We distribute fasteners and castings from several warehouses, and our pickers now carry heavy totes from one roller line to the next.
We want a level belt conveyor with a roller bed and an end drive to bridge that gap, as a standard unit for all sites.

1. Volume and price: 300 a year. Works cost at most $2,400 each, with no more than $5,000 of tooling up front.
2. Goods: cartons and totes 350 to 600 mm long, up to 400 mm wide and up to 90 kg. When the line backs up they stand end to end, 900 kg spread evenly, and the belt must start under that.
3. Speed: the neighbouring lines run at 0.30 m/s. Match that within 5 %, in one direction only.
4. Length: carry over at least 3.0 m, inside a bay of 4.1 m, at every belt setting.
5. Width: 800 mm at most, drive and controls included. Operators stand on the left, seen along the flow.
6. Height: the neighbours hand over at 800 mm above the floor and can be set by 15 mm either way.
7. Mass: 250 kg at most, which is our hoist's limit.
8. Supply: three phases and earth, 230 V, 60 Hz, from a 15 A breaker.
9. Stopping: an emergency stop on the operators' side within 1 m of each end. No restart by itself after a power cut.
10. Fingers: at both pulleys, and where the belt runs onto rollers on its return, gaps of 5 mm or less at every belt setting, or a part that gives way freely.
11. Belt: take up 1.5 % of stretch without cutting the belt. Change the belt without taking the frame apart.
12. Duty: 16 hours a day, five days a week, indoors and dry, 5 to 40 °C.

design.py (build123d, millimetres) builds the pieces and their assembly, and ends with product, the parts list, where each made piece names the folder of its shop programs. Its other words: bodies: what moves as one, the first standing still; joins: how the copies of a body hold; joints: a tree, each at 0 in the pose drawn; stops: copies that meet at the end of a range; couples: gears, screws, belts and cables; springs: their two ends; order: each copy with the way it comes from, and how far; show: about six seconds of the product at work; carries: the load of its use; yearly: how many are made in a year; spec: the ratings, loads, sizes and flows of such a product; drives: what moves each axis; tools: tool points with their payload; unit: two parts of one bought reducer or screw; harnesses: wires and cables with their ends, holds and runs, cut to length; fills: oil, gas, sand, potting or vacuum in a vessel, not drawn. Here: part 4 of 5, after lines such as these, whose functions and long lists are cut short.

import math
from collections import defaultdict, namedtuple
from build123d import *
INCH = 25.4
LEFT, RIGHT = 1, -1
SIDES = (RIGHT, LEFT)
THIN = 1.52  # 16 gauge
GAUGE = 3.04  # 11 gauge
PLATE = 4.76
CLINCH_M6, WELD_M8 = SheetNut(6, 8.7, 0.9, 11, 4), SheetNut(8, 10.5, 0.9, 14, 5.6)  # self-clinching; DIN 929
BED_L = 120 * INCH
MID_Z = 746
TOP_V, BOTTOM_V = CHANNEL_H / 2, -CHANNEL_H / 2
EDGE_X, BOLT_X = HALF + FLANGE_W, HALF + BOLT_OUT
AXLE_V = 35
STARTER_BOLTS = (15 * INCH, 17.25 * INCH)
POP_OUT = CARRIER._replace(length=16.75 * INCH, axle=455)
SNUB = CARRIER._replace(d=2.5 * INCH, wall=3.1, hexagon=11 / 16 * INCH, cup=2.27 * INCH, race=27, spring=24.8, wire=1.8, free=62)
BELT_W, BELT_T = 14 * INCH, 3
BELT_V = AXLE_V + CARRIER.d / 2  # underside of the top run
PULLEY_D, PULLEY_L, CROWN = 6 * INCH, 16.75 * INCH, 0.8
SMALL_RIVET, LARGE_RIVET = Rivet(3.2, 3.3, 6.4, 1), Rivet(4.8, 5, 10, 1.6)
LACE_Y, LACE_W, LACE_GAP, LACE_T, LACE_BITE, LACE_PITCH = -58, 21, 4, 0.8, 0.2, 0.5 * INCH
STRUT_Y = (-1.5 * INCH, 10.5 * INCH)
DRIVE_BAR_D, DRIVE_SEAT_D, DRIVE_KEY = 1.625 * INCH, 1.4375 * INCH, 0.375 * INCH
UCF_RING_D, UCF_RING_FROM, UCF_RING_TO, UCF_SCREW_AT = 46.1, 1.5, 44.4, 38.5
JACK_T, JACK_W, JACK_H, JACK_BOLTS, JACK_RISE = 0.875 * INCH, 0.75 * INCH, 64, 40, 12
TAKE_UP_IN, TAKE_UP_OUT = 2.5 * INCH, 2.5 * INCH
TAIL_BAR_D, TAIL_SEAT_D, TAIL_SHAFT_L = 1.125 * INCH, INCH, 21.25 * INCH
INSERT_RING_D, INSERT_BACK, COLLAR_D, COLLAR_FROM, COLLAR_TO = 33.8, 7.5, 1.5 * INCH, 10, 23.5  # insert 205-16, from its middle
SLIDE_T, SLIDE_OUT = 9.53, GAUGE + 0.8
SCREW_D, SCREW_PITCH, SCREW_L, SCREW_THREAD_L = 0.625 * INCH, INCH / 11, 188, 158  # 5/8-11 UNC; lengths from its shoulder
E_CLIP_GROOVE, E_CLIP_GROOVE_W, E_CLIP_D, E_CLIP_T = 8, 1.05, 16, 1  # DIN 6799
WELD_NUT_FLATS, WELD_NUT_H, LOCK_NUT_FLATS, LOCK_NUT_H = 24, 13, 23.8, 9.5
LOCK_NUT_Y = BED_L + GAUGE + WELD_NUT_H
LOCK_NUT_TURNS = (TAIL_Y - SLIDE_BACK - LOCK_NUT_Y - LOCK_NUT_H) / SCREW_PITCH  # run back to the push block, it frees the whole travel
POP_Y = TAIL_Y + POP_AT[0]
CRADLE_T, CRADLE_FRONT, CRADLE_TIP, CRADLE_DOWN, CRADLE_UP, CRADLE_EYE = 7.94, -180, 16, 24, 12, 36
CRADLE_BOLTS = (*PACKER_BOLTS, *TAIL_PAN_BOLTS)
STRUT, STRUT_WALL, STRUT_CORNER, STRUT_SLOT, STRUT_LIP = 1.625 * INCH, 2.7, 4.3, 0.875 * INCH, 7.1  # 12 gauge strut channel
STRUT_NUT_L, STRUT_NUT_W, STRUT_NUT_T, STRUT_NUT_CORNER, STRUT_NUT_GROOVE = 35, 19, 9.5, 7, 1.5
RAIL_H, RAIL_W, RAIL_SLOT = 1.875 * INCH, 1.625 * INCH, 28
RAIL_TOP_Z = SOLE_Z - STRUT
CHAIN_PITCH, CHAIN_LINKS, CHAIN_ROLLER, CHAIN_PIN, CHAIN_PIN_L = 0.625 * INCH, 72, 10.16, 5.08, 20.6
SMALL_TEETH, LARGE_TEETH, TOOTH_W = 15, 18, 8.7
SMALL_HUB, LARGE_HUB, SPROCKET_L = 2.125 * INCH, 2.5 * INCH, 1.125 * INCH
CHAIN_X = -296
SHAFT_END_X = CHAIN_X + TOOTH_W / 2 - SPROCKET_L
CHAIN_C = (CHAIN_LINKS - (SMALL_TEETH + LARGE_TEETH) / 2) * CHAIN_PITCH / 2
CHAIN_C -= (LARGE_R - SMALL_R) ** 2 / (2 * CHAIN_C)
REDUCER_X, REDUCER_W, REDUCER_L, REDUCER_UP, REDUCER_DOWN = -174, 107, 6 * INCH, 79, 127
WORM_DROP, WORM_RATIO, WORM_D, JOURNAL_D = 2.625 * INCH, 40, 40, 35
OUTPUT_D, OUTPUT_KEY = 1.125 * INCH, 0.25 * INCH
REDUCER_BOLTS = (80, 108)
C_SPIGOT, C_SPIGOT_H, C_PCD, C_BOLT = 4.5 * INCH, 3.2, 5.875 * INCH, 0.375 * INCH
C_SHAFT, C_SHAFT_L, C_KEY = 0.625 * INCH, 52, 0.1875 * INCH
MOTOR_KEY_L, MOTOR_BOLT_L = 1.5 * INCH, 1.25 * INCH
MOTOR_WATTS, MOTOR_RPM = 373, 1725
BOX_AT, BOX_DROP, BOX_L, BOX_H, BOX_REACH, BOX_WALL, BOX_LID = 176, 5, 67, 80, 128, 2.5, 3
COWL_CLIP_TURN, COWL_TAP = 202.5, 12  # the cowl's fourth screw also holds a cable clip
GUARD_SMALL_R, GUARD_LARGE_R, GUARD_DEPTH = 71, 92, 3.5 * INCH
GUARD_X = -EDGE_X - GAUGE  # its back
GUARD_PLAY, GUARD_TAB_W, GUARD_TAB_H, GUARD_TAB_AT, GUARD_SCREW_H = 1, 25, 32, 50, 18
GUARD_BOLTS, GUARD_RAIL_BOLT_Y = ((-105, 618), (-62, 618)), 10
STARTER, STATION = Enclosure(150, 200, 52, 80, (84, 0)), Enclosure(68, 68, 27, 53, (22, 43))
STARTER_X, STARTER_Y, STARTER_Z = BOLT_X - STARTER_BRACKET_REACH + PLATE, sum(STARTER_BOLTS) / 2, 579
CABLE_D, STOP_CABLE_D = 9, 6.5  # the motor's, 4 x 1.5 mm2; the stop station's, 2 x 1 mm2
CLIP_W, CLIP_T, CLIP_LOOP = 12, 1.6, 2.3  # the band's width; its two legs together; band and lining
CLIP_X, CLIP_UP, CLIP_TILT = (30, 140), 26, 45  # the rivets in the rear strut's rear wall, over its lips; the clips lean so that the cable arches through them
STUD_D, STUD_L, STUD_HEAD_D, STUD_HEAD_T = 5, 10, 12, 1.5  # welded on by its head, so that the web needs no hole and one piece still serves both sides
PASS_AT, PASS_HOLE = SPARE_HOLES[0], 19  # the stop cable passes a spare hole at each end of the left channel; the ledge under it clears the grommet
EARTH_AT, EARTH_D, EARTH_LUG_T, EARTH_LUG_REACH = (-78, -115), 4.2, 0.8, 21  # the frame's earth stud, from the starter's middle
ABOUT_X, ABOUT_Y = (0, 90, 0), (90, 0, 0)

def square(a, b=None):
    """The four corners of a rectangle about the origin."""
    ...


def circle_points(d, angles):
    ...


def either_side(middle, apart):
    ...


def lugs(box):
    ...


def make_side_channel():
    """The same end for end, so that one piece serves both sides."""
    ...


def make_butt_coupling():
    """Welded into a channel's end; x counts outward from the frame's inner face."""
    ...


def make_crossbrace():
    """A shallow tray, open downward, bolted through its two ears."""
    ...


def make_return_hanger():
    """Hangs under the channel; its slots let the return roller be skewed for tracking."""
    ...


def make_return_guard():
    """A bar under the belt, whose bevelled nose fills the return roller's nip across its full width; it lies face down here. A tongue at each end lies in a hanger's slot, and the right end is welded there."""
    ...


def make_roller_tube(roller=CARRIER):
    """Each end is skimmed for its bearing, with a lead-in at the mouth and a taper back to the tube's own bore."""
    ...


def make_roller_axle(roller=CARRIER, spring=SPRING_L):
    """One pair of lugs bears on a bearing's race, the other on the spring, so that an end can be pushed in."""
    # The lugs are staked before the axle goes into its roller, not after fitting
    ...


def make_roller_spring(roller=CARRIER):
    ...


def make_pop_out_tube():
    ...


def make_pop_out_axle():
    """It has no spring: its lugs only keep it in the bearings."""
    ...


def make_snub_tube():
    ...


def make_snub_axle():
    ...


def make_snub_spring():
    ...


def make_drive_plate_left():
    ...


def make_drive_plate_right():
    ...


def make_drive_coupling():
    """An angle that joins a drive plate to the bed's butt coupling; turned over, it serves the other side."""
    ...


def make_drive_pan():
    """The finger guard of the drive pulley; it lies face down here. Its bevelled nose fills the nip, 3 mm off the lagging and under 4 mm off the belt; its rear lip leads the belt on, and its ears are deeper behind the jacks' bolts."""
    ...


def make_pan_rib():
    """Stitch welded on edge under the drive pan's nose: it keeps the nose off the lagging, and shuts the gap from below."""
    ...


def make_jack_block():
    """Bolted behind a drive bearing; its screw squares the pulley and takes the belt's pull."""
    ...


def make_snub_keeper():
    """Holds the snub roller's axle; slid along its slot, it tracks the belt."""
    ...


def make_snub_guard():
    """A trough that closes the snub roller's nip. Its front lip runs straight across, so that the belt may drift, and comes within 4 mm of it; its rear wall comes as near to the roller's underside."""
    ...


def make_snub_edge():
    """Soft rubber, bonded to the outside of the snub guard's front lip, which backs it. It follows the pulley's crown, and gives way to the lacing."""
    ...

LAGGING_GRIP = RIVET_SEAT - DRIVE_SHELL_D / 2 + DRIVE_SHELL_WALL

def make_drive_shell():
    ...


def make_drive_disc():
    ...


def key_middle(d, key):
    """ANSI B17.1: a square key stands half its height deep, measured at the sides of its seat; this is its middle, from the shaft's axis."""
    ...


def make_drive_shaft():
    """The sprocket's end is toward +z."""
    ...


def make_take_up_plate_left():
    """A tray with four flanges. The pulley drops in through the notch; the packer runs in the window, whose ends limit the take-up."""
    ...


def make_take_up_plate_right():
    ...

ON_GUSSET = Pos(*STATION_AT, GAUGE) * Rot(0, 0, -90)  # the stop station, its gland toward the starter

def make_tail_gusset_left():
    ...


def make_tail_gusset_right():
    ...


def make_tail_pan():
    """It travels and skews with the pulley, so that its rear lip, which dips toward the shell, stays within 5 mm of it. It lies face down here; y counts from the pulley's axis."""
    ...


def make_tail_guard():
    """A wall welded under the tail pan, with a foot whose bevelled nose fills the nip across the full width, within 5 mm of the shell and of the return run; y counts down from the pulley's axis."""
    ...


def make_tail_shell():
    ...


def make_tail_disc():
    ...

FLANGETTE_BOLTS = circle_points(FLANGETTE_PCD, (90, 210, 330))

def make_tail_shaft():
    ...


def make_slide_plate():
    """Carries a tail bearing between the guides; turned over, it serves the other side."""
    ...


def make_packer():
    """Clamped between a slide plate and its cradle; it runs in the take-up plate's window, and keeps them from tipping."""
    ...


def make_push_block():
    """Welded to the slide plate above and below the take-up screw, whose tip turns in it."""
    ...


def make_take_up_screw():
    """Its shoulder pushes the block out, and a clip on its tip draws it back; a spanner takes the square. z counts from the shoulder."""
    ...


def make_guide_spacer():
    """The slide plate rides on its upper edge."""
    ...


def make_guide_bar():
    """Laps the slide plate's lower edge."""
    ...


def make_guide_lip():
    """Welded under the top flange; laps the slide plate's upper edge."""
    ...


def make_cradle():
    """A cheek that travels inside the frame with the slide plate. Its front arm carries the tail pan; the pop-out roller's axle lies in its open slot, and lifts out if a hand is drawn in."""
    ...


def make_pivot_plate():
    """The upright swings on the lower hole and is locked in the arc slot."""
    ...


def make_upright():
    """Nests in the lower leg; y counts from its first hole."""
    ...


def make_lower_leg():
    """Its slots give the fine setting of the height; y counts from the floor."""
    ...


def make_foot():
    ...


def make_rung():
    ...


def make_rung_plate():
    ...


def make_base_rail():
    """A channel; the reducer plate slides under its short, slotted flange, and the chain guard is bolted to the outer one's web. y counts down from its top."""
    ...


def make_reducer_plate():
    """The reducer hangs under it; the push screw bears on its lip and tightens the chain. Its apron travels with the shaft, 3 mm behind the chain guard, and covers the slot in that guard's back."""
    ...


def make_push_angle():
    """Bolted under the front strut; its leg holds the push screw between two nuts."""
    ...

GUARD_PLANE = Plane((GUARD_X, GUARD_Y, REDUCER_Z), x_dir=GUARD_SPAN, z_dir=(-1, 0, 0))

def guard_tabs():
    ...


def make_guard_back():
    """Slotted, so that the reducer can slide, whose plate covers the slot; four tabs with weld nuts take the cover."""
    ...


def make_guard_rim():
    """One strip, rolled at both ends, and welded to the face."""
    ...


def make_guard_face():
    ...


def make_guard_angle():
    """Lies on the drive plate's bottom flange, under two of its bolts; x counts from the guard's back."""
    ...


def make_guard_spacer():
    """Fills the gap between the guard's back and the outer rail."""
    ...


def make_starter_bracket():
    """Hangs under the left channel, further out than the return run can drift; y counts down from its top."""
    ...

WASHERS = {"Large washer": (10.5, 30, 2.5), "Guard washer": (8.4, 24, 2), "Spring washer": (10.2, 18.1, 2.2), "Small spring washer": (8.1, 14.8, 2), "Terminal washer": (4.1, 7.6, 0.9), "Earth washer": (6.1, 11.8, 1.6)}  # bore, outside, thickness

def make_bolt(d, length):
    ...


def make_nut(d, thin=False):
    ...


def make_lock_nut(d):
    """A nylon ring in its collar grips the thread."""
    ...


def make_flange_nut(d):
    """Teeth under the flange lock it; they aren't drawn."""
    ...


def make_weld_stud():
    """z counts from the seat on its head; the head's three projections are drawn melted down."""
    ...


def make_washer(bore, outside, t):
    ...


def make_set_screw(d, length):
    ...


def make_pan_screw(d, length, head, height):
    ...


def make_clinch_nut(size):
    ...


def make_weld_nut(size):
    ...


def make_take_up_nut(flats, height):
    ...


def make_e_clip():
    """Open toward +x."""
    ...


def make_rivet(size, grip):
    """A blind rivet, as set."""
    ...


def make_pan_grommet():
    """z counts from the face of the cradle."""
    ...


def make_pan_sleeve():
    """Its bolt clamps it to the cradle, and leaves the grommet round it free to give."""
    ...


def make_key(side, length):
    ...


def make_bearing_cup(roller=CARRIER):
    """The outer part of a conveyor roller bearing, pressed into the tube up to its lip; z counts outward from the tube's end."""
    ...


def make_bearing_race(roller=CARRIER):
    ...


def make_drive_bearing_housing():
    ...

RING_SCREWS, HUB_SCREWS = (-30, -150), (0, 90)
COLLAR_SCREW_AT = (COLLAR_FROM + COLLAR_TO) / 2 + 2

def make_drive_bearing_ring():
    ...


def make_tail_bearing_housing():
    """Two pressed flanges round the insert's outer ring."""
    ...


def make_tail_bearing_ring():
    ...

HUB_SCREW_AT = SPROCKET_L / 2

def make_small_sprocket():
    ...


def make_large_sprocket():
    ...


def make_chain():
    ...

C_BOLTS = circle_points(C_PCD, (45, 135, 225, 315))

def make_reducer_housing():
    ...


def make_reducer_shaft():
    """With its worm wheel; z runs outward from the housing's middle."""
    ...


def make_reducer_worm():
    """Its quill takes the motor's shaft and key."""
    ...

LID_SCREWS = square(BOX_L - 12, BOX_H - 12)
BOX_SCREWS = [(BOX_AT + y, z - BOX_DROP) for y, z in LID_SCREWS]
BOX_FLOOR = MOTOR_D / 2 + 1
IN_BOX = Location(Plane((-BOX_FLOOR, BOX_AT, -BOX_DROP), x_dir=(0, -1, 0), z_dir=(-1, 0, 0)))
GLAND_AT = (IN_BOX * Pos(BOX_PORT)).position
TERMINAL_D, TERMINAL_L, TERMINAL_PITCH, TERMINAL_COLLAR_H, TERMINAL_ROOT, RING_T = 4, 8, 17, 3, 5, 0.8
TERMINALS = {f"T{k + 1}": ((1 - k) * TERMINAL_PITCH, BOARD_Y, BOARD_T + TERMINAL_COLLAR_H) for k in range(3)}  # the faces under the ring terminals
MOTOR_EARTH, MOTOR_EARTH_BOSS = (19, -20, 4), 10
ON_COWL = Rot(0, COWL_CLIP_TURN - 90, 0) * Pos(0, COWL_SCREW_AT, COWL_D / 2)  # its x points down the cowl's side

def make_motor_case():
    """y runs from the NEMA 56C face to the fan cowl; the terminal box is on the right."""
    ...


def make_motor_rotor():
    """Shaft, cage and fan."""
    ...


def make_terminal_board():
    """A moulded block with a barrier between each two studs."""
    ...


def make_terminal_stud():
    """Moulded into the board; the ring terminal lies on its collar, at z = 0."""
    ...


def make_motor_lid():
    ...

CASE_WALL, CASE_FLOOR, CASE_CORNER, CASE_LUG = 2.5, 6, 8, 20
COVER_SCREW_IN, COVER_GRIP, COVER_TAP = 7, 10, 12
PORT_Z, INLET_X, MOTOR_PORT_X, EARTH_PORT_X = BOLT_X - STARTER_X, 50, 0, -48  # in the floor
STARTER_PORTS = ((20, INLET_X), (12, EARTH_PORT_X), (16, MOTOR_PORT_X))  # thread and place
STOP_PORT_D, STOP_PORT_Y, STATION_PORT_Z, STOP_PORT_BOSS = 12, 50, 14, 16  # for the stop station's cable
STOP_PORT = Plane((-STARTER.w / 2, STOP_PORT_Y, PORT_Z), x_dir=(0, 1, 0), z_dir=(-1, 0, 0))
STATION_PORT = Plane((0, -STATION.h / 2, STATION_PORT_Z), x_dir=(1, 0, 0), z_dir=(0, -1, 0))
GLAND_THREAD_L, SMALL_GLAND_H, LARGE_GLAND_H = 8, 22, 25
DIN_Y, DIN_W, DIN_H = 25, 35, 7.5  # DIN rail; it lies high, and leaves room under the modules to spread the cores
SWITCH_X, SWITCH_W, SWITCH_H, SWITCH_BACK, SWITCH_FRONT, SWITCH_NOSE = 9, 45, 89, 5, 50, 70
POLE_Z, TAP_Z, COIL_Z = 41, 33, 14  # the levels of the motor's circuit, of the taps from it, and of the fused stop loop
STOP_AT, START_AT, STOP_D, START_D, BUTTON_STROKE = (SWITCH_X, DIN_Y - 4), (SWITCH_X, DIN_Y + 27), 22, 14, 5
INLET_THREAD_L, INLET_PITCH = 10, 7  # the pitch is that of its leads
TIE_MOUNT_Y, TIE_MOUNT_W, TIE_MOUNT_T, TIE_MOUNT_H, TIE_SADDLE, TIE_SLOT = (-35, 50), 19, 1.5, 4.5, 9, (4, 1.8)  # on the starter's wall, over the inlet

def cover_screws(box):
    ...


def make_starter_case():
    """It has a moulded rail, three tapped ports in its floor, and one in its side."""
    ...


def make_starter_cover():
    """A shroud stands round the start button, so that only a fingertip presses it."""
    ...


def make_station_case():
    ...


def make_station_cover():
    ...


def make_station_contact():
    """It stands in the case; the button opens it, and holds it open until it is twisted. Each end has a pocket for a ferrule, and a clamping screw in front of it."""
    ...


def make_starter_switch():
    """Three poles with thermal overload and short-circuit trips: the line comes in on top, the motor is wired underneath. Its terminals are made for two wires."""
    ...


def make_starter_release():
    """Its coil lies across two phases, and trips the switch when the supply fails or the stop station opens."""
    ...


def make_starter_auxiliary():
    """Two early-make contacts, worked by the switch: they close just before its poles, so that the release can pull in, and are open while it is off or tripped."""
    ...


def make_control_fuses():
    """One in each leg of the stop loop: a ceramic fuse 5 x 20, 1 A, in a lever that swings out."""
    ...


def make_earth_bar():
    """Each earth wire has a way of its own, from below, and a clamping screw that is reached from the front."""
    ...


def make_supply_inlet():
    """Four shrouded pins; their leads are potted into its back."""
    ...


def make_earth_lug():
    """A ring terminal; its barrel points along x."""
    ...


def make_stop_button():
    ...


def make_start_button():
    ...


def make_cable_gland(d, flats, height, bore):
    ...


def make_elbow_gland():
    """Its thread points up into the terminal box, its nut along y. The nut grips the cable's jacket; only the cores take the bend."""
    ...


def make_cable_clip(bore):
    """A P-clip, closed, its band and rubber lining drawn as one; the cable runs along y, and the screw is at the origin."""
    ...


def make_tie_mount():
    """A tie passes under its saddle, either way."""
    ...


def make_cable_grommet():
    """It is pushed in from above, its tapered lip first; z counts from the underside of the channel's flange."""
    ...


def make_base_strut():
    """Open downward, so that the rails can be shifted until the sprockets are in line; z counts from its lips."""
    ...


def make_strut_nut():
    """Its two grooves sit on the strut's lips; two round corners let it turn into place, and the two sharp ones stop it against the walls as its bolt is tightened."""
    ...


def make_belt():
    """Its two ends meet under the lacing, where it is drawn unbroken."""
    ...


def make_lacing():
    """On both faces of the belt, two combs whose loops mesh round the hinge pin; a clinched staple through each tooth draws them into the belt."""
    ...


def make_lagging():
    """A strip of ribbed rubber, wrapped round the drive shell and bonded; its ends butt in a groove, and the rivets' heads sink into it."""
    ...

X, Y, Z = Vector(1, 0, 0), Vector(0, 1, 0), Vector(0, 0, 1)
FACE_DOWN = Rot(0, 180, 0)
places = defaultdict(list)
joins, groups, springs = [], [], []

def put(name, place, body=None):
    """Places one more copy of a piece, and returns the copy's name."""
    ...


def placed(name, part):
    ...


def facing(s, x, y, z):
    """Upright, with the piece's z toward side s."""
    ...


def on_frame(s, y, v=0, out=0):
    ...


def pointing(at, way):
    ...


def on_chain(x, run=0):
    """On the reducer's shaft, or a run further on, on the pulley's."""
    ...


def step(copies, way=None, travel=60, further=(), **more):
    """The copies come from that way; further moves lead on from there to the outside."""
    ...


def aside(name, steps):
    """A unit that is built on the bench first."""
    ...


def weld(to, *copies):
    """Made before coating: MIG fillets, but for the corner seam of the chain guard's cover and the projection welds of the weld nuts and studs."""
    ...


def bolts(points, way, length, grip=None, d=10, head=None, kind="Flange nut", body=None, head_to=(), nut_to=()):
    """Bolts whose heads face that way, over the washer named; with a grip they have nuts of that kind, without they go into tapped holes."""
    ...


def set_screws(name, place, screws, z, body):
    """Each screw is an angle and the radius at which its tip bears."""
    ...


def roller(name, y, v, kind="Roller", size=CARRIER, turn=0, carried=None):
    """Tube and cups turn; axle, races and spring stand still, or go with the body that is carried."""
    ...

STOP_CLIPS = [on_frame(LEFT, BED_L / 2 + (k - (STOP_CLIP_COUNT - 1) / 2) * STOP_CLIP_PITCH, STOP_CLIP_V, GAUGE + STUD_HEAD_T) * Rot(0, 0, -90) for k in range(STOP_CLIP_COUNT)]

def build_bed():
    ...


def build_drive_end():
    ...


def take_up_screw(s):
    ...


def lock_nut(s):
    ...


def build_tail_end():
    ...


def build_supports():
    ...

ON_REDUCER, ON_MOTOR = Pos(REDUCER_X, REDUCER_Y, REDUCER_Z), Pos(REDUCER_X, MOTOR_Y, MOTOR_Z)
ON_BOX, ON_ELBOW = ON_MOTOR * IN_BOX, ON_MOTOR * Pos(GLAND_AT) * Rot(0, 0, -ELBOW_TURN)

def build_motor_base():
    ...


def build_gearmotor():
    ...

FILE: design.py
def build_chain_drive():
    guard, rail_z = Location(GUARD_PLANE), RAIL_TOP_Z - RAIL_H / 2
    back, rim, face = put("Guard back", guard), put("Guard rim", guard), put("Guard face", guard * Pos(0, 0, GUARD_DEPTH - THIN))
    weld(rim, face)
    tabs = [guard * Location(tab) * Pos(0, 0, GUARD_SCREW_H) * Rot(ABOUT_Y) for tab in guard_tabs()]  # z points out of the rim
    nuts = [put("Guard nut", tab * Pos(0, 0, -THIN - GAUGE) * FACE_DOWN) for tab in tabs]
    weld(back, *nuts)
    steps = [
        step([put("Guard spacer", facing(RIGHT, -EDGE_X, GUARD_RAIL_BOLT_Y, rail_z))], -X, 10),
        step([aside("guard back", [step([back]), *[step([nut], -Plane(tab).z_dir, 10) for nut, tab in zip(nuts, tabs)]])], -X, 100),
        *bolts([(GUARD_X - GAUGE, y, z) for y, z in GUARD_BOLTS], -X, 16, 2 * GAUGE, d=6, kind="Lock nut", nut_to=[Z * 20, Y * 450]),
        *bolts([(GUARD_X - GAUGE, GUARD_RAIL_BOLT_Y, rail_z)], -X, 20, 3 * GAUGE, d=6, kind="Lock nut", nut_to=[Y * 350]),
    ]
    for size, run, bore, key, body in (("Small", 0, OUTPUT_D, OUTPUT_KEY, "reducer shaft"), ("Large", CHAIN_C, DRIVE_SEAT_D, DRIVE_KEY, "drive pulley")):
        steps.append(step([put(f"{size} key", on_chain(SHAFT_END_X + SPROCKET_L, run) * Pos(key_middle(bore, key), 0), body)], -X, 40))
        steps.append(step([put(f"{size} sprocket", on_chain(CHAIN_X, run), body)], -X))
        steps += set_screws("Set screw M8x10", on_chain(CHAIN_X, run), zip(HUB_SCREWS, (key_middle(bore, key) + key / 2, bore / 2)), HUB_SCREW_AT, body)
    steps.append(step([put("Chain", on_chain(CHAIN_X))], in_place="opened"))
    steps.append(step([aside("guard cover", [step([rim]), step([face], -X)])], -X, 100))
    for tab in tabs:
        steps.append(step([put("Guard washer", tab)], Plane(tab).z_dir, 10))
        steps.append(step([put("Bolt M8x12", tab * Pos(0, 0, WASHERS["Guard washer"][2]))], Plane(tab).z_dir, 20))
    return steps


def build_belt():
    belt, lacing = put("Belt", Pos(0, 0, MID_Z)), put("Lacing", Pos(0, LACE_Y, MID_Z + BELT_V + BELT_T / 2))
    return [
        step([belt, lacing], in_place="threaded"),
        step([roller("pop-out roller", POP_Y, AXLE_V, "Pop-out", POP_OUT, turn=90, carried="pop-out axle")], Z),
    ]


ON_STARTER, ON_STATION = facing(LEFT, STARTER_X, STARTER_Y, STARTER_Z), on_frame(LEFT, BED_L) * ON_GUSSET
STOP_GLANDS = (ON_STARTER * Location(STOP_PORT), ON_STATION * Location(STATION_PORT))
BUTTONS = {"stop button": ON_STARTER * Pos(*STOP_AT, STARTER.depth), "start button": ON_STARTER * Pos(*START_AT, STARTER.depth), "station button": ON_STATION * Pos(0, 0, STATION.depth)}
SUPPLY_PORT, EARTH_PORT, MOTOR_PORT = ((ON_STARTER * Pos(x, -STARTER.h / 2, PORT_Z)).position for d, x in STARTER_PORTS)
ON_LUG = ON_STARTER * Pos(EARTH_AT) * Rot(0, 0, -90)
STRUT_CLIPS = [Location(Plane((x, STRUT_Y[1] + STRUT / 2, RAIL_TOP_Z + CLIP_UP), x_dir=-Z, z_dir=Y)) * Rot(0, 0, s * CLIP_TILT) for s, x in zip(SIDES, CLIP_X)]
COWL_CLIP = ON_MOTOR * ON_COWL
TIE_MOUNTS = [ON_STARTER * Pos(STARTER.w / 2 - CASE_WALL, y, POLE_Z) * Rot(0, -90, 0) for y in TIE_MOUNT_Y]
PASSES = [Vector(BOLT_X, y, MID_Z + BOTTOM_V) for y in (PASS_AT, BED_L - PASS_AT)]


def lug_bolts(box, place, length, behind):
    return bolts([(place * Pos(*at, PLATE)).position for at in lugs(box)], X, length, PLATE + behind, d=6, kind="Lock nut")


def close_cover(box, place):
    return step([put("Cover screw", place * Pos(*at, box.split + COVER_GRIP)) for at in cover_screws(box)], X, 50)


def button(name):
    return put(name.capitalize(), BUTTONS[name], name)


def build_starter():
    """It is hung without its cover."""
    mounts = [put("Tie mount", seat) for seat in TIE_MOUNTS]
    joins.extend([mount, "Starter case-1", "glue"] for mount in mounts)
    return [
        step([put("Starter bracket", facing(LEFT, STARTER_X - PLATE, STARTER_Y, MID_Z + BOTTOM_V))], X),
        # The nuts' teeth bite through the channel's paint, and bond it to the plated bracket.
        *bolts([(BOLT_X, y, MID_Z + BOTTOM_V - PLATE) for y in STARTER_BOLTS], -Z, 20, PLATE + GAUGE, nut_to=[X * 60]),
        step([put(name, ON_STARTER) for name in ("Starter case", "Starter switch", "Starter release", "Starter auxiliary", "Control fuses", "Earth bar")], X, 100),
        *lug_bolts(STARTER, ON_STARTER, 20, PLATE),
        step(mounts, -Y, 5, [X * 40]),
        step([put(name, pointing(at, -Z)) for name, at in (("Supply inlet", SUPPLY_PORT), ("Earth gland", EARTH_PORT), ("Cable gland", MOTOR_PORT))], -Z, 20),
        step([put("Earth lug", ON_LUG)], X, 20),
        *bolts([(ON_LUG * Pos(0, 0, EARTH_LUG_T)).position], X, 16, EARTH_LUG_T + PLATE, d=6, head="Earth washer", kind="Lock nut"),
    ]


def build_motor_cable():
    """The cable is threaded through its two glands, and its ends are crimped; then the clips are closed round it, and the terminal box is shut."""
    seats = [ON_BOX * Pos(at) * Pos(0, 0, RING_T) for at in (*TERMINALS.values(), MOTOR_EARTH)]
    lid = ON_BOX * Pos(0, 0, BOX_REACH - BOX_FLOOR)
    return [
        step([put("Cable clip", seat) for seat in STRUT_CLIPS], Y, 20),
        step([put("Clip rivet", seat * Pos(0, 0, CLIP_T)) for seat in STRUT_CLIPS], Y, 20),
        step([put("Cable clip", COWL_CLIP)], Plane(COWL_CLIP).z_dir, 20),
        step([put("Cowl screw", COWL_CLIP * Pos(0, 0, CLIP_T))], Plane(COWL_CLIP).z_dir, 20),
        step([put("Terminal washer", seat) for seat in seats], -X, 50),
        step([put("Terminal nut", seat * Pos(0, 0, WASHERS["Terminal washer"][2])) for seat in seats], -X, 50),
        step([put("Terminal box lid", lid)], -X, 20),
        step([put("Lid screw", lid * Pos(*at, BOX_LID)) for at in LID_SCREWS], -X, 20),
    ]


def build_station():
    """The emergency stop at the loading end, and the way of its cable."""
    grommets = [put("Cable grommet", Pos(at)) for at in PASSES]
    joins.extend([grommet, "Side channel-2", "snap"] for grommet in grommets)
    return [
        step([put(f"Station {name}", ON_STATION) for name in ("case", "contact")], X, 100),
        *lug_bolts(STATION, ON_STATION, 20, GAUGE),
        *[step([put("Stop gland", port)], Plane(port).z_dir, 20) for port in STOP_GLANDS],
        step(grommets, Z, 20),
        step([put("Stop cable clip", seat) for seat in STOP_CLIPS], X, 50),
        step([put("Flange nut M5", seat * Pos(0, 0, CLIP_T)) for seat in STOP_CLIPS], X, 50),
    ]


def build_covers():
    """They go on, with their buttons, once the wiring is tested."""
    return [
        step([put("Starter cover", ON_STARTER), button("stop button"), button("start button")], X, 60),
        close_cover(STARTER, ON_STARTER),
        step([put("Station cover", ON_STATION), button("station button")], X, 60),
        close_cover(STATION, ON_STATION),
    ]


steps = [*build_bed(), *build_drive_end(), *build_tail_end(), *build_supports(), *build_motor_base(), *build_gearmotor(), *build_chain_drive(), *build_starter(), *build_motor_cable(), *build_station(), *build_covers(), *build_belt()]

if __name__ == "__main__":
    assembly = Compound(
        children=[
            *placed("Side channel", make_side_channel()),  # Side channel
            *placed("Butt coupling", make_butt_coupling()),  # Butt coupling
            *placed("Crossbrace", make_crossbrace()),  # Crossbrace
            *placed("Roller axle", make_roller_axle()),  # Roller axle
            *placed("Roller spring", make_roller_spring()),  # Roller spring
            *placed("Roller tube", make_roller_tube()),  # Roller tube
            *placed("Roller bearing cup", make_bearing_cup()),  # Roller bearing cup
            *placed("Roller bearing race", make_bearing_race()),  # Roller bearing race
            *placed("Return hanger", make_return_hanger()),  # Return hanger
            *placed("Return guard", make_return_guard()),  # Return guard
            *placed("Right drive plate", make_drive_plate_right()),  # Right drive plate
            *placed("Left drive plate", make_drive_plate_left()),  # Left drive plate
            *placed("Drive coupling", make_drive_coupling()),  # Drive coupling
            *placed("Lagging", make_lagging()),  # Lagging
            *placed("Lagging rivet", make_rivet(SMALL_RIVET, LAGGING_GRIP)),  # Lagging rivet
            *placed("Drive shaft", make_drive_shaft()),  # Drive shaft
            *placed("Drive shell", make_drive_shell()),  # Drive shell
            *placed("Drive disc", make_drive_disc()),  # Drive disc
            *placed("Snub guard", make_snub_guard()),  # Snub guard
            *placed("Snub edge", make_snub_edge()),  # Snub edge
            *placed("Snub axle", make_snub_axle()),  # Snub axle
            *placed("Snub spring", make_snub_spring()),  # Snub spring
            *placed("Snub tube", make_snub_tube()),  # Snub tube
            *placed("Snub bearing cup", make_bearing_cup(SNUB)),  # Snub bearing cup
            *placed("Snub bearing race", make_bearing_race(SNUB)),  # Snub bearing race
            *placed("Snub keeper", make_snub_keeper()),  # Snub keeper
            *placed("Drive bearing housing", make_drive_bearing_housing()),  # Drive bearing housing
            *placed("Drive bearing ring", make_drive_bearing_ring()),  # Drive bearing ring
            *placed("Jack block", make_jack_block()),  # Jack block
            *placed("Drive pan", make_drive_pan()),  # Drive pan
            *placed("Pan rib", make_pan_rib()),  # Pan rib
            *placed("Right take-up plate", make_take_up_plate_right()),  # Right take-up plate
            *placed("Guide lip", make_guide_lip()),  # Guide lip
            *placed("Cradle", make_cradle()),  # Cradle
            *placed("Left take-up plate", make_take_up_plate_left()),  # Left take-up plate
            *placed("Tail pan", make_tail_pan()),  # Tail pan
            *placed("Pan grommet", make_pan_grommet()),  # Pan grommet
            *placed("Pan sleeve", make_pan_sleeve()),  # Pan sleeve
            *placed("Tail shaft", make_tail_shaft()),  # Tail shaft
            *placed("Tail shell", make_tail_shell()),  # Tail shell
            *placed("Tail disc", make_tail_disc()),  # Tail disc
            *placed("Slide plate", make_slide_plate()),  # Slide plate
            *placed("Packer", make_packer()),  # Packer
            *placed("Push block", make_push_block()),  # Push block
            *placed("Guide spacer", make_guide_spacer()),  # Guide spacer
            *placed("Guide bar", make_guide_bar()),  # Guide bar
            *placed("Tail bearing housing", make_tail_bearing_housing()),  # Tail bearing housing
            *placed("Tail bearing ring", make_tail_bearing_ring()),  # Tail bearing ring
            *placed("Take-up weld nut", make_take_up_nut(WELD_NUT_FLATS, WELD_NUT_H)),  # Take-up weld nut
            *placed("Take-up lock nut", make_take_up_nut(LOCK_NUT_FLATS, LOCK_NUT_H)),  # Take-up lock nut
            *placed("Take-up screw", make_take_up_screw()),  # Take-up screw
            *placed("Take-up clip", make_e_clip()),  # Take-up clip
            *placed("Tail guard", make_tail_guard()),  # Tail guard
            *placed("Right tail gusset", make_tail_gusset_right()),  # Right tail gusset
            *placed("Left tail gusset", make_tail_gusset_left()),  # Left tail gusset
            *placed("Guard angle", make_guard_angle()),  # Guard angle
            *placed("Rung", make_rung()),  # Rung
            *placed("Rung plate", make_rung_plate()),  # Rung plate
            *placed("Upright", make_upright()),  # Upright
            *placed("Lower leg", make_lower_leg()),  # Lower leg
            *placed("Foot", make_foot()),  # Foot
            *placed("Pivot plate", make_pivot_plate()),  # Pivot plate
            *placed("Base strut", make_base_strut()),  # Base strut
            *placed("Strut nut", make_strut_nut()),  # Strut nut
            *placed("Base rail", make_base_rail()),  # Base rail
            *placed("Push angle", make_push_angle()),  # Push angle
            *placed("Jam nut M10", make_nut(10, thin=True)),  # Jam nut M10
            *placed("Motor case", make_motor_case()),  # Motor case
            *placed("Motor rotor", make_motor_rotor()),  # Motor rotor
            *placed("Motor key", make_key(C_KEY, MOTOR_KEY_L)),  # Motor key
            *placed("Elbow gland", make_elbow_gland()),  # Elbow gland
            *placed("Terminal board", make_terminal_board()),  # Terminal board
            *placed("Terminal T1", make_terminal_stud()),  # Terminal T1
            *placed("Terminal T2", make_terminal_stud()),  # Terminal T2
            *placed("Terminal T3", make_terminal_stud()),  # Terminal T3
            *placed("Terminal washer", make_washer(*WASHERS["Terminal washer"])),  # Terminal washer
            *placed("Terminal nut", make_nut(TERMINAL_D)),  # Terminal nut
            *placed("Terminal box lid", make_motor_lid()),  # Terminal box lid
            *placed("Lid screw", make_pan_screw(4, 10, 8, 3.1)),  # Lid screw
            *placed("Reducer housing", make_reducer_housing()),  # Reducer housing
            *placed("Reducer shaft", make_reducer_shaft()),  # Reducer shaft
            *placed("Reducer worm", make_reducer_worm()),  # Reducer worm
            *placed("Motor bolt", make_bolt(C_BOLT, MOTOR_BOLT_L)),  # Motor bolt
            *placed("Reducer plate", make_reducer_plate()),  # Reducer plate
            *placed("Guard back", make_guard_back()),  # Guard back
            *placed("Guard rim", make_guard_rim()),  # Guard rim
            *placed("Guard face", make_guard_face()),  # Guard face
            *placed("Clinch nut", make_clinch_nut(CLINCH_M6)),  # Clinch nut
            *placed("Guard nut", make_weld_nut(WELD_M8)),  # Guard nut
            *placed("Guard spacer", make_guard_spacer()),  # Guard spacer
            *placed("Small key", make_key(OUTPUT_KEY, SPROCKET_L)),  # Small key
            *placed("Small sprocket", make_small_sprocket()),  # Small sprocket
            *placed("Large key", make_key(DRIVE_KEY, SPROCKET_L)),  # Large key
            *placed("Large sprocket", make_large_sprocket()),  # Large sprocket
            *placed("Chain", make_chain()),  # Chain
            *placed("Stop button", make_stop_button()),  # Stop button
            *placed("Start button", make_start_button()),  # Start button
            *placed("Starter bracket", make_starter_bracket()),  # Starter bracket
            *placed("Starter case", make_starter_case()),  # Starter case
            *placed("Starter switch", make_starter_switch()),  # Starter switch
            *placed("Starter release", make_starter_release()),  # Starter release
            *placed("Starter auxiliary", make_starter_auxiliary()),  # Starter auxiliary
            *placed("Control fuses", make_control_fuses()),  # Control fuses
            *placed("Earth bar", make_earth_bar()),  # Earth bar
            *placed("Starter cover", make_starter_cover()),  # Starter cover
            *placed("Cover screw", make_pan_screw(4, 20, 8, 3.1)),  # Cover screw
            *placed("Cable gland", make_cable_gland(16, 19, LARGE_GLAND_H, CABLE_D)),  # Cable gland
            *placed("Earth gland", make_cable_gland(12, 15, SMALL_GLAND_H, EARTH_D)),  # Earth gland
            *placed("Supply inlet", make_supply_inlet()),  # Supply inlet
            *placed("Tie mount", make_tie_mount()),  # Tie mount
            *placed("Earth lug", make_earth_lug()),  # Earth lug
            *placed("Earth washer", make_washer(*WASHERS["Earth washer"])),  # Earth washer
            *placed("Clip rivet", make_rivet(LARGE_RIVET, CLIP_T + STRUT_WALL)),  # Clip rivet
            *placed("Cable clip", make_cable_clip(CABLE_D)),  # Cable clip
            *placed("Cowl screw", make_pan_screw(5, 10, 9.5, 3.7)),  # Cowl screw
            *placed("Station case", make_station_case()),  # Station case
            *placed("Station contact", make_station_contact()),  # Station contact
            *placed("Station cover", make_station_cover()),  # Station cover
            *placed("Station button", make_stop_button()),  # Station button
            *placed("Stop gland", make_cable_gland(STOP_PORT_D, 15, SMALL_GLAND_H, STOP_CABLE_D)),  # Stop gland
            *placed("Cable grommet", make_cable_grommet()),  # Cable grommet
            *placed("Weld stud", make_weld_stud()),  # Weld stud
            *placed("Stop cable clip", make_cable_clip(STOP_CABLE_D)),  # Stop cable clip
            *placed("Belt", make_belt()),  # Belt
            *placed("Lacing", make_lacing()),  # Lacing
            *placed("Pop-out axle", make_pop_out_axle()),  # Pop-out axle
            *placed("Pop-out tube", make_pop_out_tube()),  # Pop-out tube
            *placed("Bolt M10x20", make_bolt(10, 20)),  # Bolt M10x20
            *placed("Bolt M10x25", make_bolt(10, 25)),  # Bolt M10x25
            *placed("Bolt M10x30", make_bolt(10, 30)),  # Bolt M10x30
            *placed("Bolt M10x35", make_bolt(10, 35)),  # Bolt M10x35
            *placed("Bolt M10x50", make_bolt(10, 50)),  # Bolt M10x50
            *placed("Bolt M10x90", make_bolt(10, 90)),  # Bolt M10x90
            *placed("Bolt M12x35", make_bolt(12, 35)),  # Bolt M12x35
            *placed("Bolt M6x12", make_bolt(6, 12)),  # Bolt M6x12
            *placed("Bolt M6x16", make_bolt(6, 16)),  # Bolt M6x16
            *placed("Bolt M6x20", make_bolt(6, 20)),  # Bolt M6x20
            *placed("Bolt M8x12", make_bolt(8, 12)),  # Bolt M8x12
            *placed("Bolt M8x16", make_bolt(8, 16)),  # Bolt M8x16
            *placed("Bolt M8x20", make_bolt(8, 20)),  # Bolt M8x20
            *placed("Bolt M8x25", make_bolt(8, 25)),  # Bolt M8x25
            *placed("Guard washer", make_washer(*WASHERS["Guard washer"])),  # Guard washer

            *placed("Large washer", make_washer(*WASHERS["Large washer"])),  # Large washer
            *placed("Nut M10", make_nut(10)),  # Nut M10
            *placed("Flange nut M10", make_flange_nut(10)),  # Flange nut M10
            *placed("Flange nut M5", make_flange_nut(5)),  # Flange nut M5
            *placed("Lock nut M12", make_lock_nut(12)),  # Lock nut M12
            *placed("Lock nut M6", make_lock_nut(6)),  # Lock nut M6
            *placed("Set screw M6x6", make_set_screw(6, 6)),  # Set screw M6x6
            *placed("Set screw M8x10", make_set_screw(8, 10)),  # Set screw M8x10
            *placed("Spring washer", make_washer(*WASHERS["Spring washer"])),  # Spring washer
            *placed("Small spring washer", make_washer(*WASHERS["Small spring washer"])),  # Small spring washer
        ]
    )

# ---------------------------------------------------------------- the product

GREEN, YELLOW, MOTOR_GREY, ZINC = "#005526 paint", "#e2b52d paint", "#2a2830 paint", "zinc steel"
STEEL, SHAFT_STEEL, SCREW_STEEL = "mild steel S235", "structural steel S355", "steel C45"
TERMINAL_STUDS = [f"Terminal {name}" for name in TERMINALS]
LIVE_LOAD = 1090  # kg, spread over the bed
PULLEY_RPM = MOTOR_RPM / WORM_RATIO * SMALL_TEETH / LARGE_TEETH
WORM_EFFICIENCY, CHAIN_EFFICIENCY = 0.75, 0.95
PULLEY_TORQUE = round(MOTOR_WATTS * WORM_EFFICIENCY * CHAIN_EFFICIENCY / (PULLEY_RPM * math.pi / 30))  # N m
BELT_PULL, SLACK_PULL = round(PULLEY_TORQUE * 2000 / PULLEY_D), 700  # N; the take-up sets the slack side


def made(finish, *names, material=STEEL):
    return {name: {"folder": name.lower().replace(" ", "_").replace("-", "_"), "material": material, "finish": finish} for name in names}


def unit(sold_as, finish, material, grams):
    """The parts of one bought unit, each with its grams."""
    return {name: {"bought": sold_as, "finish": finish, "material": material, "grams": each} for name, each in grams.items()}


def thread(d, pitch, start, way, depth, male=False):
    return {"male": male, "d": d, "pitch": pitch, "from": list(Vector(start)), "to": list(Vector(start) + way * depth)}


def hub_threads(d, pitch, bore, outside, z, angles):
    return [thread(d, pitch, (*p, z), -Vector(*p).normalized(), (outside - bore) / 2) for p in circle_points(outside, angles)]


def case_threads(box, port):
    return [thread(STOP_PORT_D, 1.5, port.origin, -port.z_dir, CASE_FLOOR), *[thread(4, 0.7, (*p, box.split), -Z, COVER_TAP) for p in cover_screws(box)]]


pieces = {
    **made(GREEN, "Side channel", "Butt coupling", "Crossbrace", "Return hanger", "Return guard"),
    **made(ZINC, "Roller tube", "Pop-out tube", "Snub tube"),
    **made("steel", "Roller axle", "Pop-out axle", "Snub axle"),
    **made("blackened steel", "Roller spring", "Snub spring", material="spring steel"),
    **made(GREEN, "Left drive plate", "Right drive plate", "Drive coupling", "Drive pan", "Pan rib", "Jack block", "Snub keeper", "Drive shell", "Drive disc"),
    **made(ZINC, "Snub guard", "Tail pan", "Tail guard", "Packer", "Tail shell", "Tail disc", "Starter bracket"),
    **made("steel", "Drive shaft", "Tail shaft", material=SHAFT_STEEL),  # bright only at their seats; between them they are coated with their pulleys
    **made(ZINC, "Take-up screw", material=SCREW_STEEL),
    **made(GREEN, "Left take-up plate", "Right take-up plate", "Left tail gusset", "Right tail gusset"),
    **made(GREEN, "Slide plate", "Push block", "Guide spacer", "Guide bar", "Guide lip", "Cradle"),
    **made(GREEN, "Pivot plate", "Upright", "Lower leg", "Foot", "Rung", "Rung plate"),
    **made(GREEN, "Base rail", "Reducer plate", "Push angle", "Guard angle", "Guard spacer"),
    **made(YELLOW, "Guard back", "Guard rim", "Guard face"),
    **unit("conveyor roller bearing, 1.9 in tube of 16 gauge, cup 1.78 in, 7/16 in hexagon", ZINC, "steel", {"Roller bearing cup": 55, "Roller bearing race": 25}),
    **unit("conveyor roller bearing, 2.5 in tube of 11 gauge, cup 2.27 in, 11/16 in hexagon", ZINC, "steel", {"Snub bearing cup": 130, "Snub bearing race": 50}),
    **unit("four-bolt flange bearing unit UCF207-23", GREEN, "cast iron", {"Drive bearing housing": 1250, "Drive bearing ring": 250}),
    **unit("insert bearing 205-16 in pressed flanges 52MST", "#8a7a55 paint", "steel", {"Tail bearing housing": 240, "Tail bearing ring": 110}),
    **unit("worm gearbox 40:1, 2-5/8 in centres, 56C quill input", MOTOR_GREY, "cast iron", {"Reducer housing": 11500, "Reducer shaft": 2600, "Reducer worm": 900}),
    **unit("three-phase motor 230 V 373 W 1725 rpm, NEMA 56C, totally enclosed", MOTOR_GREY, "steel", {"Motor case": 8000, "Motor rotor": 2900, "Terminal board": 14, **dict.fromkeys(TERMINAL_STUDS, 2.6), "Terminal box lid": 60}),
    **unit(f"sprocket 50B{SMALL_TEETH}, bore 1-1/8 in, hardened teeth", "blackened steel", "steel", {"Small sprocket": 470}),
    **unit(f"sprocket 50B{LARGE_TEETH}, bore 1-7/16 in, hardened teeth", "blackened steel", "steel", {"Large sprocket": 630}),
    **unit(f"roller chain ANSI 50, {CHAIN_LINKS} links with connecting link", "steel", "steel", {"Chain": 1170}),
    **unit("square key 1/4 x 1-1/8 in", "steel", "steel", {"Small key": 9}),
    **unit("square key 3/8 x 1-1/8 in", "steel", "steel", {"Large key": 20}),
    **unit("square key 3/16 x 1-1/2 in", "steel", "steel", {"Motor key": 7}),
    **unit("conveyor belt PVC 120, 14 in wide, cut to length, with hinged lacing", "#3f3331 rubber", "rubber", {"Belt": 9700, "Lacing": 170}),
    **unit("pulley lagging strip, ribbed rubber 1/4 in thick, cut to size", "#03301a rubber", "rubber", {"Lagging": 1250}),  # bought flat; drawn wrapped, with the holes that are punched for its rivets
    **unit("soft rubber strip 18 x 3 mm, NBR, one edge cut to the pulley's crown", "black rubber", "rubber NBR", {"Snub edge": 24}),
    **unit("steel blind rivet 3.2 x 14, dome, painted head, grip 8 to 10", GREEN, "steel", {"Lagging rivet": 1}),
    **unit("enclosed emergency stop switch 230 V 3 A, latching 40 mm mushroom, 1 NC", "light grey plastic", "PC", {"Station case": 55, "Station cover": 40, "Station contact": 30, "Station button": 25}),
    **unit("P-clip 6.5 mm, rubber-lined steel", ZINC, "steel", {"Stop cable clip": 5}),
    **unit("projection weld stud M5 x 10, head 12 with three projections on top, unplated", "steel", STEEL, {"Weld stud": 2.7}),
    **unit("push-in rubber grommet for an 11 mm hole in a 3 mm panel, gripping cables of 6 to 7 mm, NBR", "black rubber", "rubber NBR", {"Cable grommet": 1}),
    **unit("enclosed manual motor starter 230 V 1.6-2.5 A with overload, undervoltage release, two early-make contacts, two control fuses 1 A and emergency stop switch", "light grey plastic", "PC", {"Starter case": 340, "Starter cover": 200, "Starter switch": 270, "Starter release": 105, "Starter auxiliary": 50, "Control fuses": 40, "Earth bar": 60, "Stop button": 25, "Start button": 5}),
    **unit("mains inlet plug, three-phase and earth, 250 V 20 A, M20, with leads of 2.5 mm2", "black plastic", "PA6", {"Supply inlet": 40}),
    **unit("self-adhesive cable tie mount 19 x 19, for ties to 3.6 mm", "white plastic", "ABS", {"Tie mount": 0.8}),
    **unit("crimp ring terminal M6, 4-6 mm2", "tin", "copper", {"Earth lug": 2}),
    **unit("steel blind rivet 4.8 x 10, dome, zinc steel, grip 4 to 6", ZINC, "steel", {"Clip rivet": 2.3}),
    **unit("elbow cable gland M16", "black plastic", "PA6", {"Elbow gland": 14}),
    **unit("P-clip 9 mm, rubber-lined steel", ZINC, "steel", {"Cable clip": 6}),
    **unit("hexagon bolt 3/8-16 x 1-1/4 in", ZINC, "steel", {"Motor bolt": 25}),
    **unit("serrated flange nut M10, class 8, zinc plated, DIN 6923", ZINC, "steel", {"Flange nut M10": 13}),
    **unit("serrated flange nut M5, class 8, zinc plated, DIN 6923", ZINC, "steel", {"Flange nut M5": 2.1}),
    **unit("spring lock washer M10, DIN 127 B, 10.2 x 18.1 x 2.2", ZINC, "steel", {"Spring washer": 2.5}),  # drawn pressed flat, without its slit
    **unit("spring lock washer M8, DIN 127 B, 8.1 x 14.8 x 2", ZINC, "steel", {"Small spring washer": 1.6}),  # drawn pressed flat, without its slit
    **unit("spring lock washer M6, DIN 127 B, 6.1 x 11.8 x 1.6", ZINC, "steel", {"Earth washer": 0.9}),  # drawn pressed flat, without its slit
    **unit("spring lock washer M4, DIN 127 B, 4.1 x 7.6 x 0.9", ZINC, "steel", {"Terminal washer": 0.2}),  # drawn pressed flat, without its slit
    **unit("strut channel 1-5/8 x 1-5/8 in, 12 gauge, painted, cut to length and drilled", GREEN, "steel", {"Base strut": 1520}),  # bought cut to length; its four holes are drilled at assembly
    **unit("strut channel nut M10, without spring", GREEN, "steel", {"Strut nut": 40}),
    **unit("rubber mounting grommet for a 14 mm hole in a 3 mm panel, bore 11, 18 x 10, NBR", "black rubber", "rubber NBR", {"Pan grommet": 2}),
    **unit("flanged steel spacer sleeve M8 for a mounting grommet, 11 x 10, flange 18, zinc plated", ZINC, "steel", {"Pan sleeve": 5}),
    **unit("hexagon weld nut 5/8-11", GREEN, "steel", {"Take-up weld nut": 29}),
    **unit("hexagon jam nut 5/8-11", ZINC, "steel", {"Take-up lock nut": 21}),
    **unit("large washer ISO 7093 M10", ZINC, "steel", {"Large washer": 12}),
    **unit("large washer ISO 7093 M8", ZINC, "steel", {"Guard washer": 6}),
    **unit("hexagon weld nut DIN 929 M8", YELLOW, "steel", {"Guard nut": 6}),
    **{name: {"bought": name.replace(kind, standard)} for kind, standard in (("Bolt", "ISO4017"), ("Nut", "ISO4032"), ("Jam nut", "ISO4035"), ("Lock nut", "ISO7040"), ("Set screw", "ISO4026")) for name in places if name.startswith(kind)},
    "Take-up clip": {"bought": f"DIN6799 {E_CLIP_GROOVE}"},
    "Clinch nut": {"bought": "CLINCH M6"},
    "Lid screw": {"bought": "ISO7045 M4x10", "finish": "blackened steel"},
    "Cover screw": {"bought": "ISO7045 M4x20"},
    "Cowl screw": {"bought": "ISO7045 M5x10"},
    "Terminal nut": {"bought": f"ISO4032 M{TERMINAL_D}"},
    "Cable gland": {"bought": "GLAND M16"},
    "Earth gland": {"bought": "GLAND M12"},
    "Stop gland": {"bought": f"GLAND M{STOP_PORT_D}"},
}
pieces["Lacing"].update(finish="#6a6a66 paint", material="steel", flexible=True)
pieces["Clip rivet"]["set"] = pieces["Lagging rivet"]["set"] = True
pieces["Terminal board"].update(finish="light grey plastic", material="BMC")
for name in ("Earth bar", *TERMINAL_STUDS):
    pieces[name].update(finish="brass", material="brass")
for name, colour in {"Stop button": "red", "Start button": "green", "Starter cover": "yellow", "Starter switch": "dark grey", "Starter release": "dark grey", "Starter auxiliary": "dark grey", "Control fuses": "black", "Station button": "red", "Station cover": "yellow", "Station contact": "dark grey"}.items():
    pieces[name]["finish"] = f"{colour} plastic"
for name in ("Drive bearing ring", "Reducer shaft", "Reducer worm", "Motor rotor"):
    pieces[name].update(finish="steel", material="steel")
for name, threads in {
    "Drive bearing ring": hub_threads(6, 1, DRIVE_SEAT_D, UCF_RING_D, UCF_SCREW_AT, RING_SCREWS),
    "Tail bearing ring": hub_threads(6, 1, TAIL_SEAT_D, COLLAR_D, COLLAR_SCREW_AT, RING_SCREWS),
    "Small sprocket": hub_threads(8, 1.25, OUTPUT_D, SMALL_HUB, HUB_SCREW_AT, HUB_SCREWS),
    "Large sprocket": hub_threads(8, 1.25, DRIVE_SEAT_D, LARGE_HUB, HUB_SCREW_AT, HUB_SCREWS),
    "Reducer housing": [thread(10, 1.5, (*p, REDUCER_UP), -Z, 20) for p in square(*REDUCER_BOLTS)],
    "Motor case": [
        *[thread(C_BOLT, INCH / 16, (x, 0, z), Y, 18) for x, z in C_BOLTS],
        *[thread(4, 0.7, (-BOX_REACH, y, z), X, 12) for y, z in BOX_SCREWS],
        thread(16, 1.5, GLAND_AT, Z, BOX_WALL),
        thread(5, 0.8, ON_COWL.position, -Plane(ON_COWL).z_dir, COWL_TAP),
        thread(TERMINAL_D, 0.7, (IN_BOX * Pos(MOTOR_EARTH)).position, -X, TERMINAL_L, male=True),
    ],
    **{stud: [thread(TERMINAL_D, 0.7, (0, 0, 0), Z, TERMINAL_L, male=True)] for stud in TERMINAL_STUDS},
    "Weld stud": [thread(STUD_D, 0.8, (0, 0, 0), Z, STUD_L, male=True)],
    "Take-up screw": [thread(SCREW_D, SCREW_PITCH, (0, 0, 0), -Z, SCREW_THREAD_L, male=True)],
    "Take-up weld nut": [thread(SCREW_D, SCREW_PITCH, (0, 0, 0), Z, WELD_NUT_H)],
    "Take-up lock nut": [thread(SCREW_D, SCREW_PITCH, (0, 0, 0), Z, LOCK_NUT_H)],
    "Guard nut": [thread(8, 1.25, (0, 0, -WELD_M8.shank), Z, WELD_M8.shank + WELD_M8.height)],
    "Jack block": [thread(10, 1.5, (-JACK_W / 2, 0, JACK_RISE), X, JACK_W), *[thread(8, 1.25, (0, y, 0), Z, JACK_T) for y in either_side(0, JACK_BOLTS)]],
    "Flange nut M10": [thread(10, 1.5, (0, 0, 0), Z, 10)],
    "Flange nut M5": [thread(5, 0.8, (0, 0, 0), Z, 5)],
    "Strut nut": [thread(10, 1.5, (0, 0, 0), Z, STRUT_NUT_T)],
    "Slide plate": [thread(8, 1.25, (*p, 0), Z, SLIDE_T) for p in FLANGETTE_BOLTS],
    "Cradle": [thread(8, 1.25, (*p, 0), Z, CRADLE_T) for p in CRADLE_BOLTS],
    "Motor bolt": [thread(C_BOLT, INCH / 16, (0, 0, 0), -Z, MOTOR_BOLT_L, male=True)],
    "Elbow gland": [thread(16, 1.5, (0, 0, 0), Z, 8, male=True)],
    "Supply inlet": [thread(20, 1.5, (0, 0, 0), -Z, INLET_THREAD_L, male=True)],
    "Starter case": [
        *[thread(d, 1.5, (x, -STARTER.h / 2, PORT_Z), Y, CASE_FLOOR) for d, x in STARTER_PORTS],
        *case_threads(STARTER, STOP_PORT),
    ],
    "Station case": case_threads(STATION, STATION_PORT),
}.items():
    pieces[name]["threads"] = threads


def hinge(name, at, axis=X, on="frame"):
    return {"name": name, "type": "hinge", "on": on, "moves": name, "at": list(at), "axis": list(axis)}


def slide(name, at, axis, travel, **more):
    return {**hinge(name, at, axis), "type": "slide", "range": list(travel), **more}


def take_up_joints(k, s):
    """The screw turns in the push block; its lock nut is jammed against the weld nut."""
    at, screw, nut = (s * BOLT_X, LOCK_NUT_Y, MID_Z), take_up_screw(s), lock_nut(s)
    return [
        {**hinge(screw, at, Y, "take-up"), "range": [travel * 360 / SCREW_PITCH for travel in (-TAKE_UP_IN, TAKE_UP_OUT)]},
        {**hinge(nut, at, Y, screw), "type": "screw", "pitch": SCREW_PITCH, "range": [0, UNLOCKED[nut]], "holds_by": [f"Take-up lock nut-{k}", f"Take-up weld nut-{k}"]},
    ]


def by_belt(name, copy, crossed=False):
    return {"follows": name, "drive": "drive pulley", "between": [copy, "Lagging-1"], "belt": "Belt-1", "crossed": crossed}


POP_LIFT = 60
UNLOCKED, LOCKED = ({lock_nut(s): 360 * turns for s in SIDES} for turns in (LOCK_NUT_TURNS, 0))


# ---------------------------------------------------------------- the wiring, all

MOTOR_AMPS, COIL_AMPS = 2, 0.02
PHASES, EARTH = ("brown", "black", "grey"), "green-yellow"
LINE_WIRE, BOND_WIRE, COIL_WIRE, MOTOR_CORE, STOP_CORE = "2.5 mm2 600 V", "4 mm2 600 V", "1 mm2 600 V", "1.5 mm2 flex", "1 mm2 flex"
LEADS_D = 7.6  # the three phases, tied together
ON_TOP, UNDERNEATH = 1, -1
ARCH, ARCH_STEP = 16, 4  # a wire crosses this far from the terminals' face, and each further one a step beyond it
SUPPLY_LANE, STOP_LANE = 60, -56  # where wires rise beside the modules
STATION_LOOP = (28, -16)  # the corner of each core's loop beside the station's contact
JACKET_IN, SEAL_AT = 3, 16  # a jacket ends this far past its gland's thread, and is gripped this far outside the wall

# Free lengths between ends and holds; a dressed wire's follows from its corners.
INLET_LEADS_L, INLET_EARTH_L = 60, 42
BOND_INSIDE_L, BOND_LOOP_L, BOND_DROP = 66, 85, 56
STARTER_CORES_L, MOTOR_CORES_L, ELBOW_CORES_L = (67, 68, 72, 52), (53, 44, 42, 61), 29  # T1, T2, T3 and the earth, which has most slack and so pulls off last
DRIP_LOOP_L, STRUT_ARCH_L, SLIDE_LOOP_L, COWL_LOOP_L = 290, 94, 376, 280
STARTER_BEND_L, CHANNEL_BEND_L, STATION_BEND_L, CLIP_SLACK = 88, 104, 112, 0.2  # the stop cable, on either side of its grommets

# Where the fitter leads the motor's cable: from the starter's port, and from the middle of the motor's flange.
DRIP_LOOP = ((-10, -15, -55), (-30, -45, -65), (-65, -90, -30), (-90, -110, 30))
SLIDE_LOOP = ((150, 75, 115), (115, 100, 30), (95, 150, -35))
COWL_LOOP = ((45, 290, -70), (-25, 290, -75), (-75, 265, -70))


def spot(on, *at):
    return list((on * Pos(*at)).position)


def toward(on, way):
    return list((Rot(on.orientation) * Pos(way)).position)


def wire_end(copy, by, on, at, out, **more):
    return {"on": copy, "by": by, "at": spot(on, at), "along" if by == "strip" else "out": toward(on, out), **more}


def hold(on, at, along, **by):
    return {**by, "at": spot(on, at), "along": toward(on, along)}


def in_gland(copy, port, along=Z):
    return hold(port, (0, 0, SEAL_AT), along, by=copy)


def jacket_end(copy, port):
    return wire_end(copy, "strip", port, (0, 0, -GLAND_THREAD_L - JACKET_IN), -Z)


IN_GLAND_L = SEAL_AT + GLAND_THREAD_L + JACKET_IN


def pole(module, x, z, side=ON_TOP):
    return wire_end(f"{module}-1", "ferrule", ON_STARTER, (x, DIN_Y + side * SWITCH_H / 2, z), Y * side)
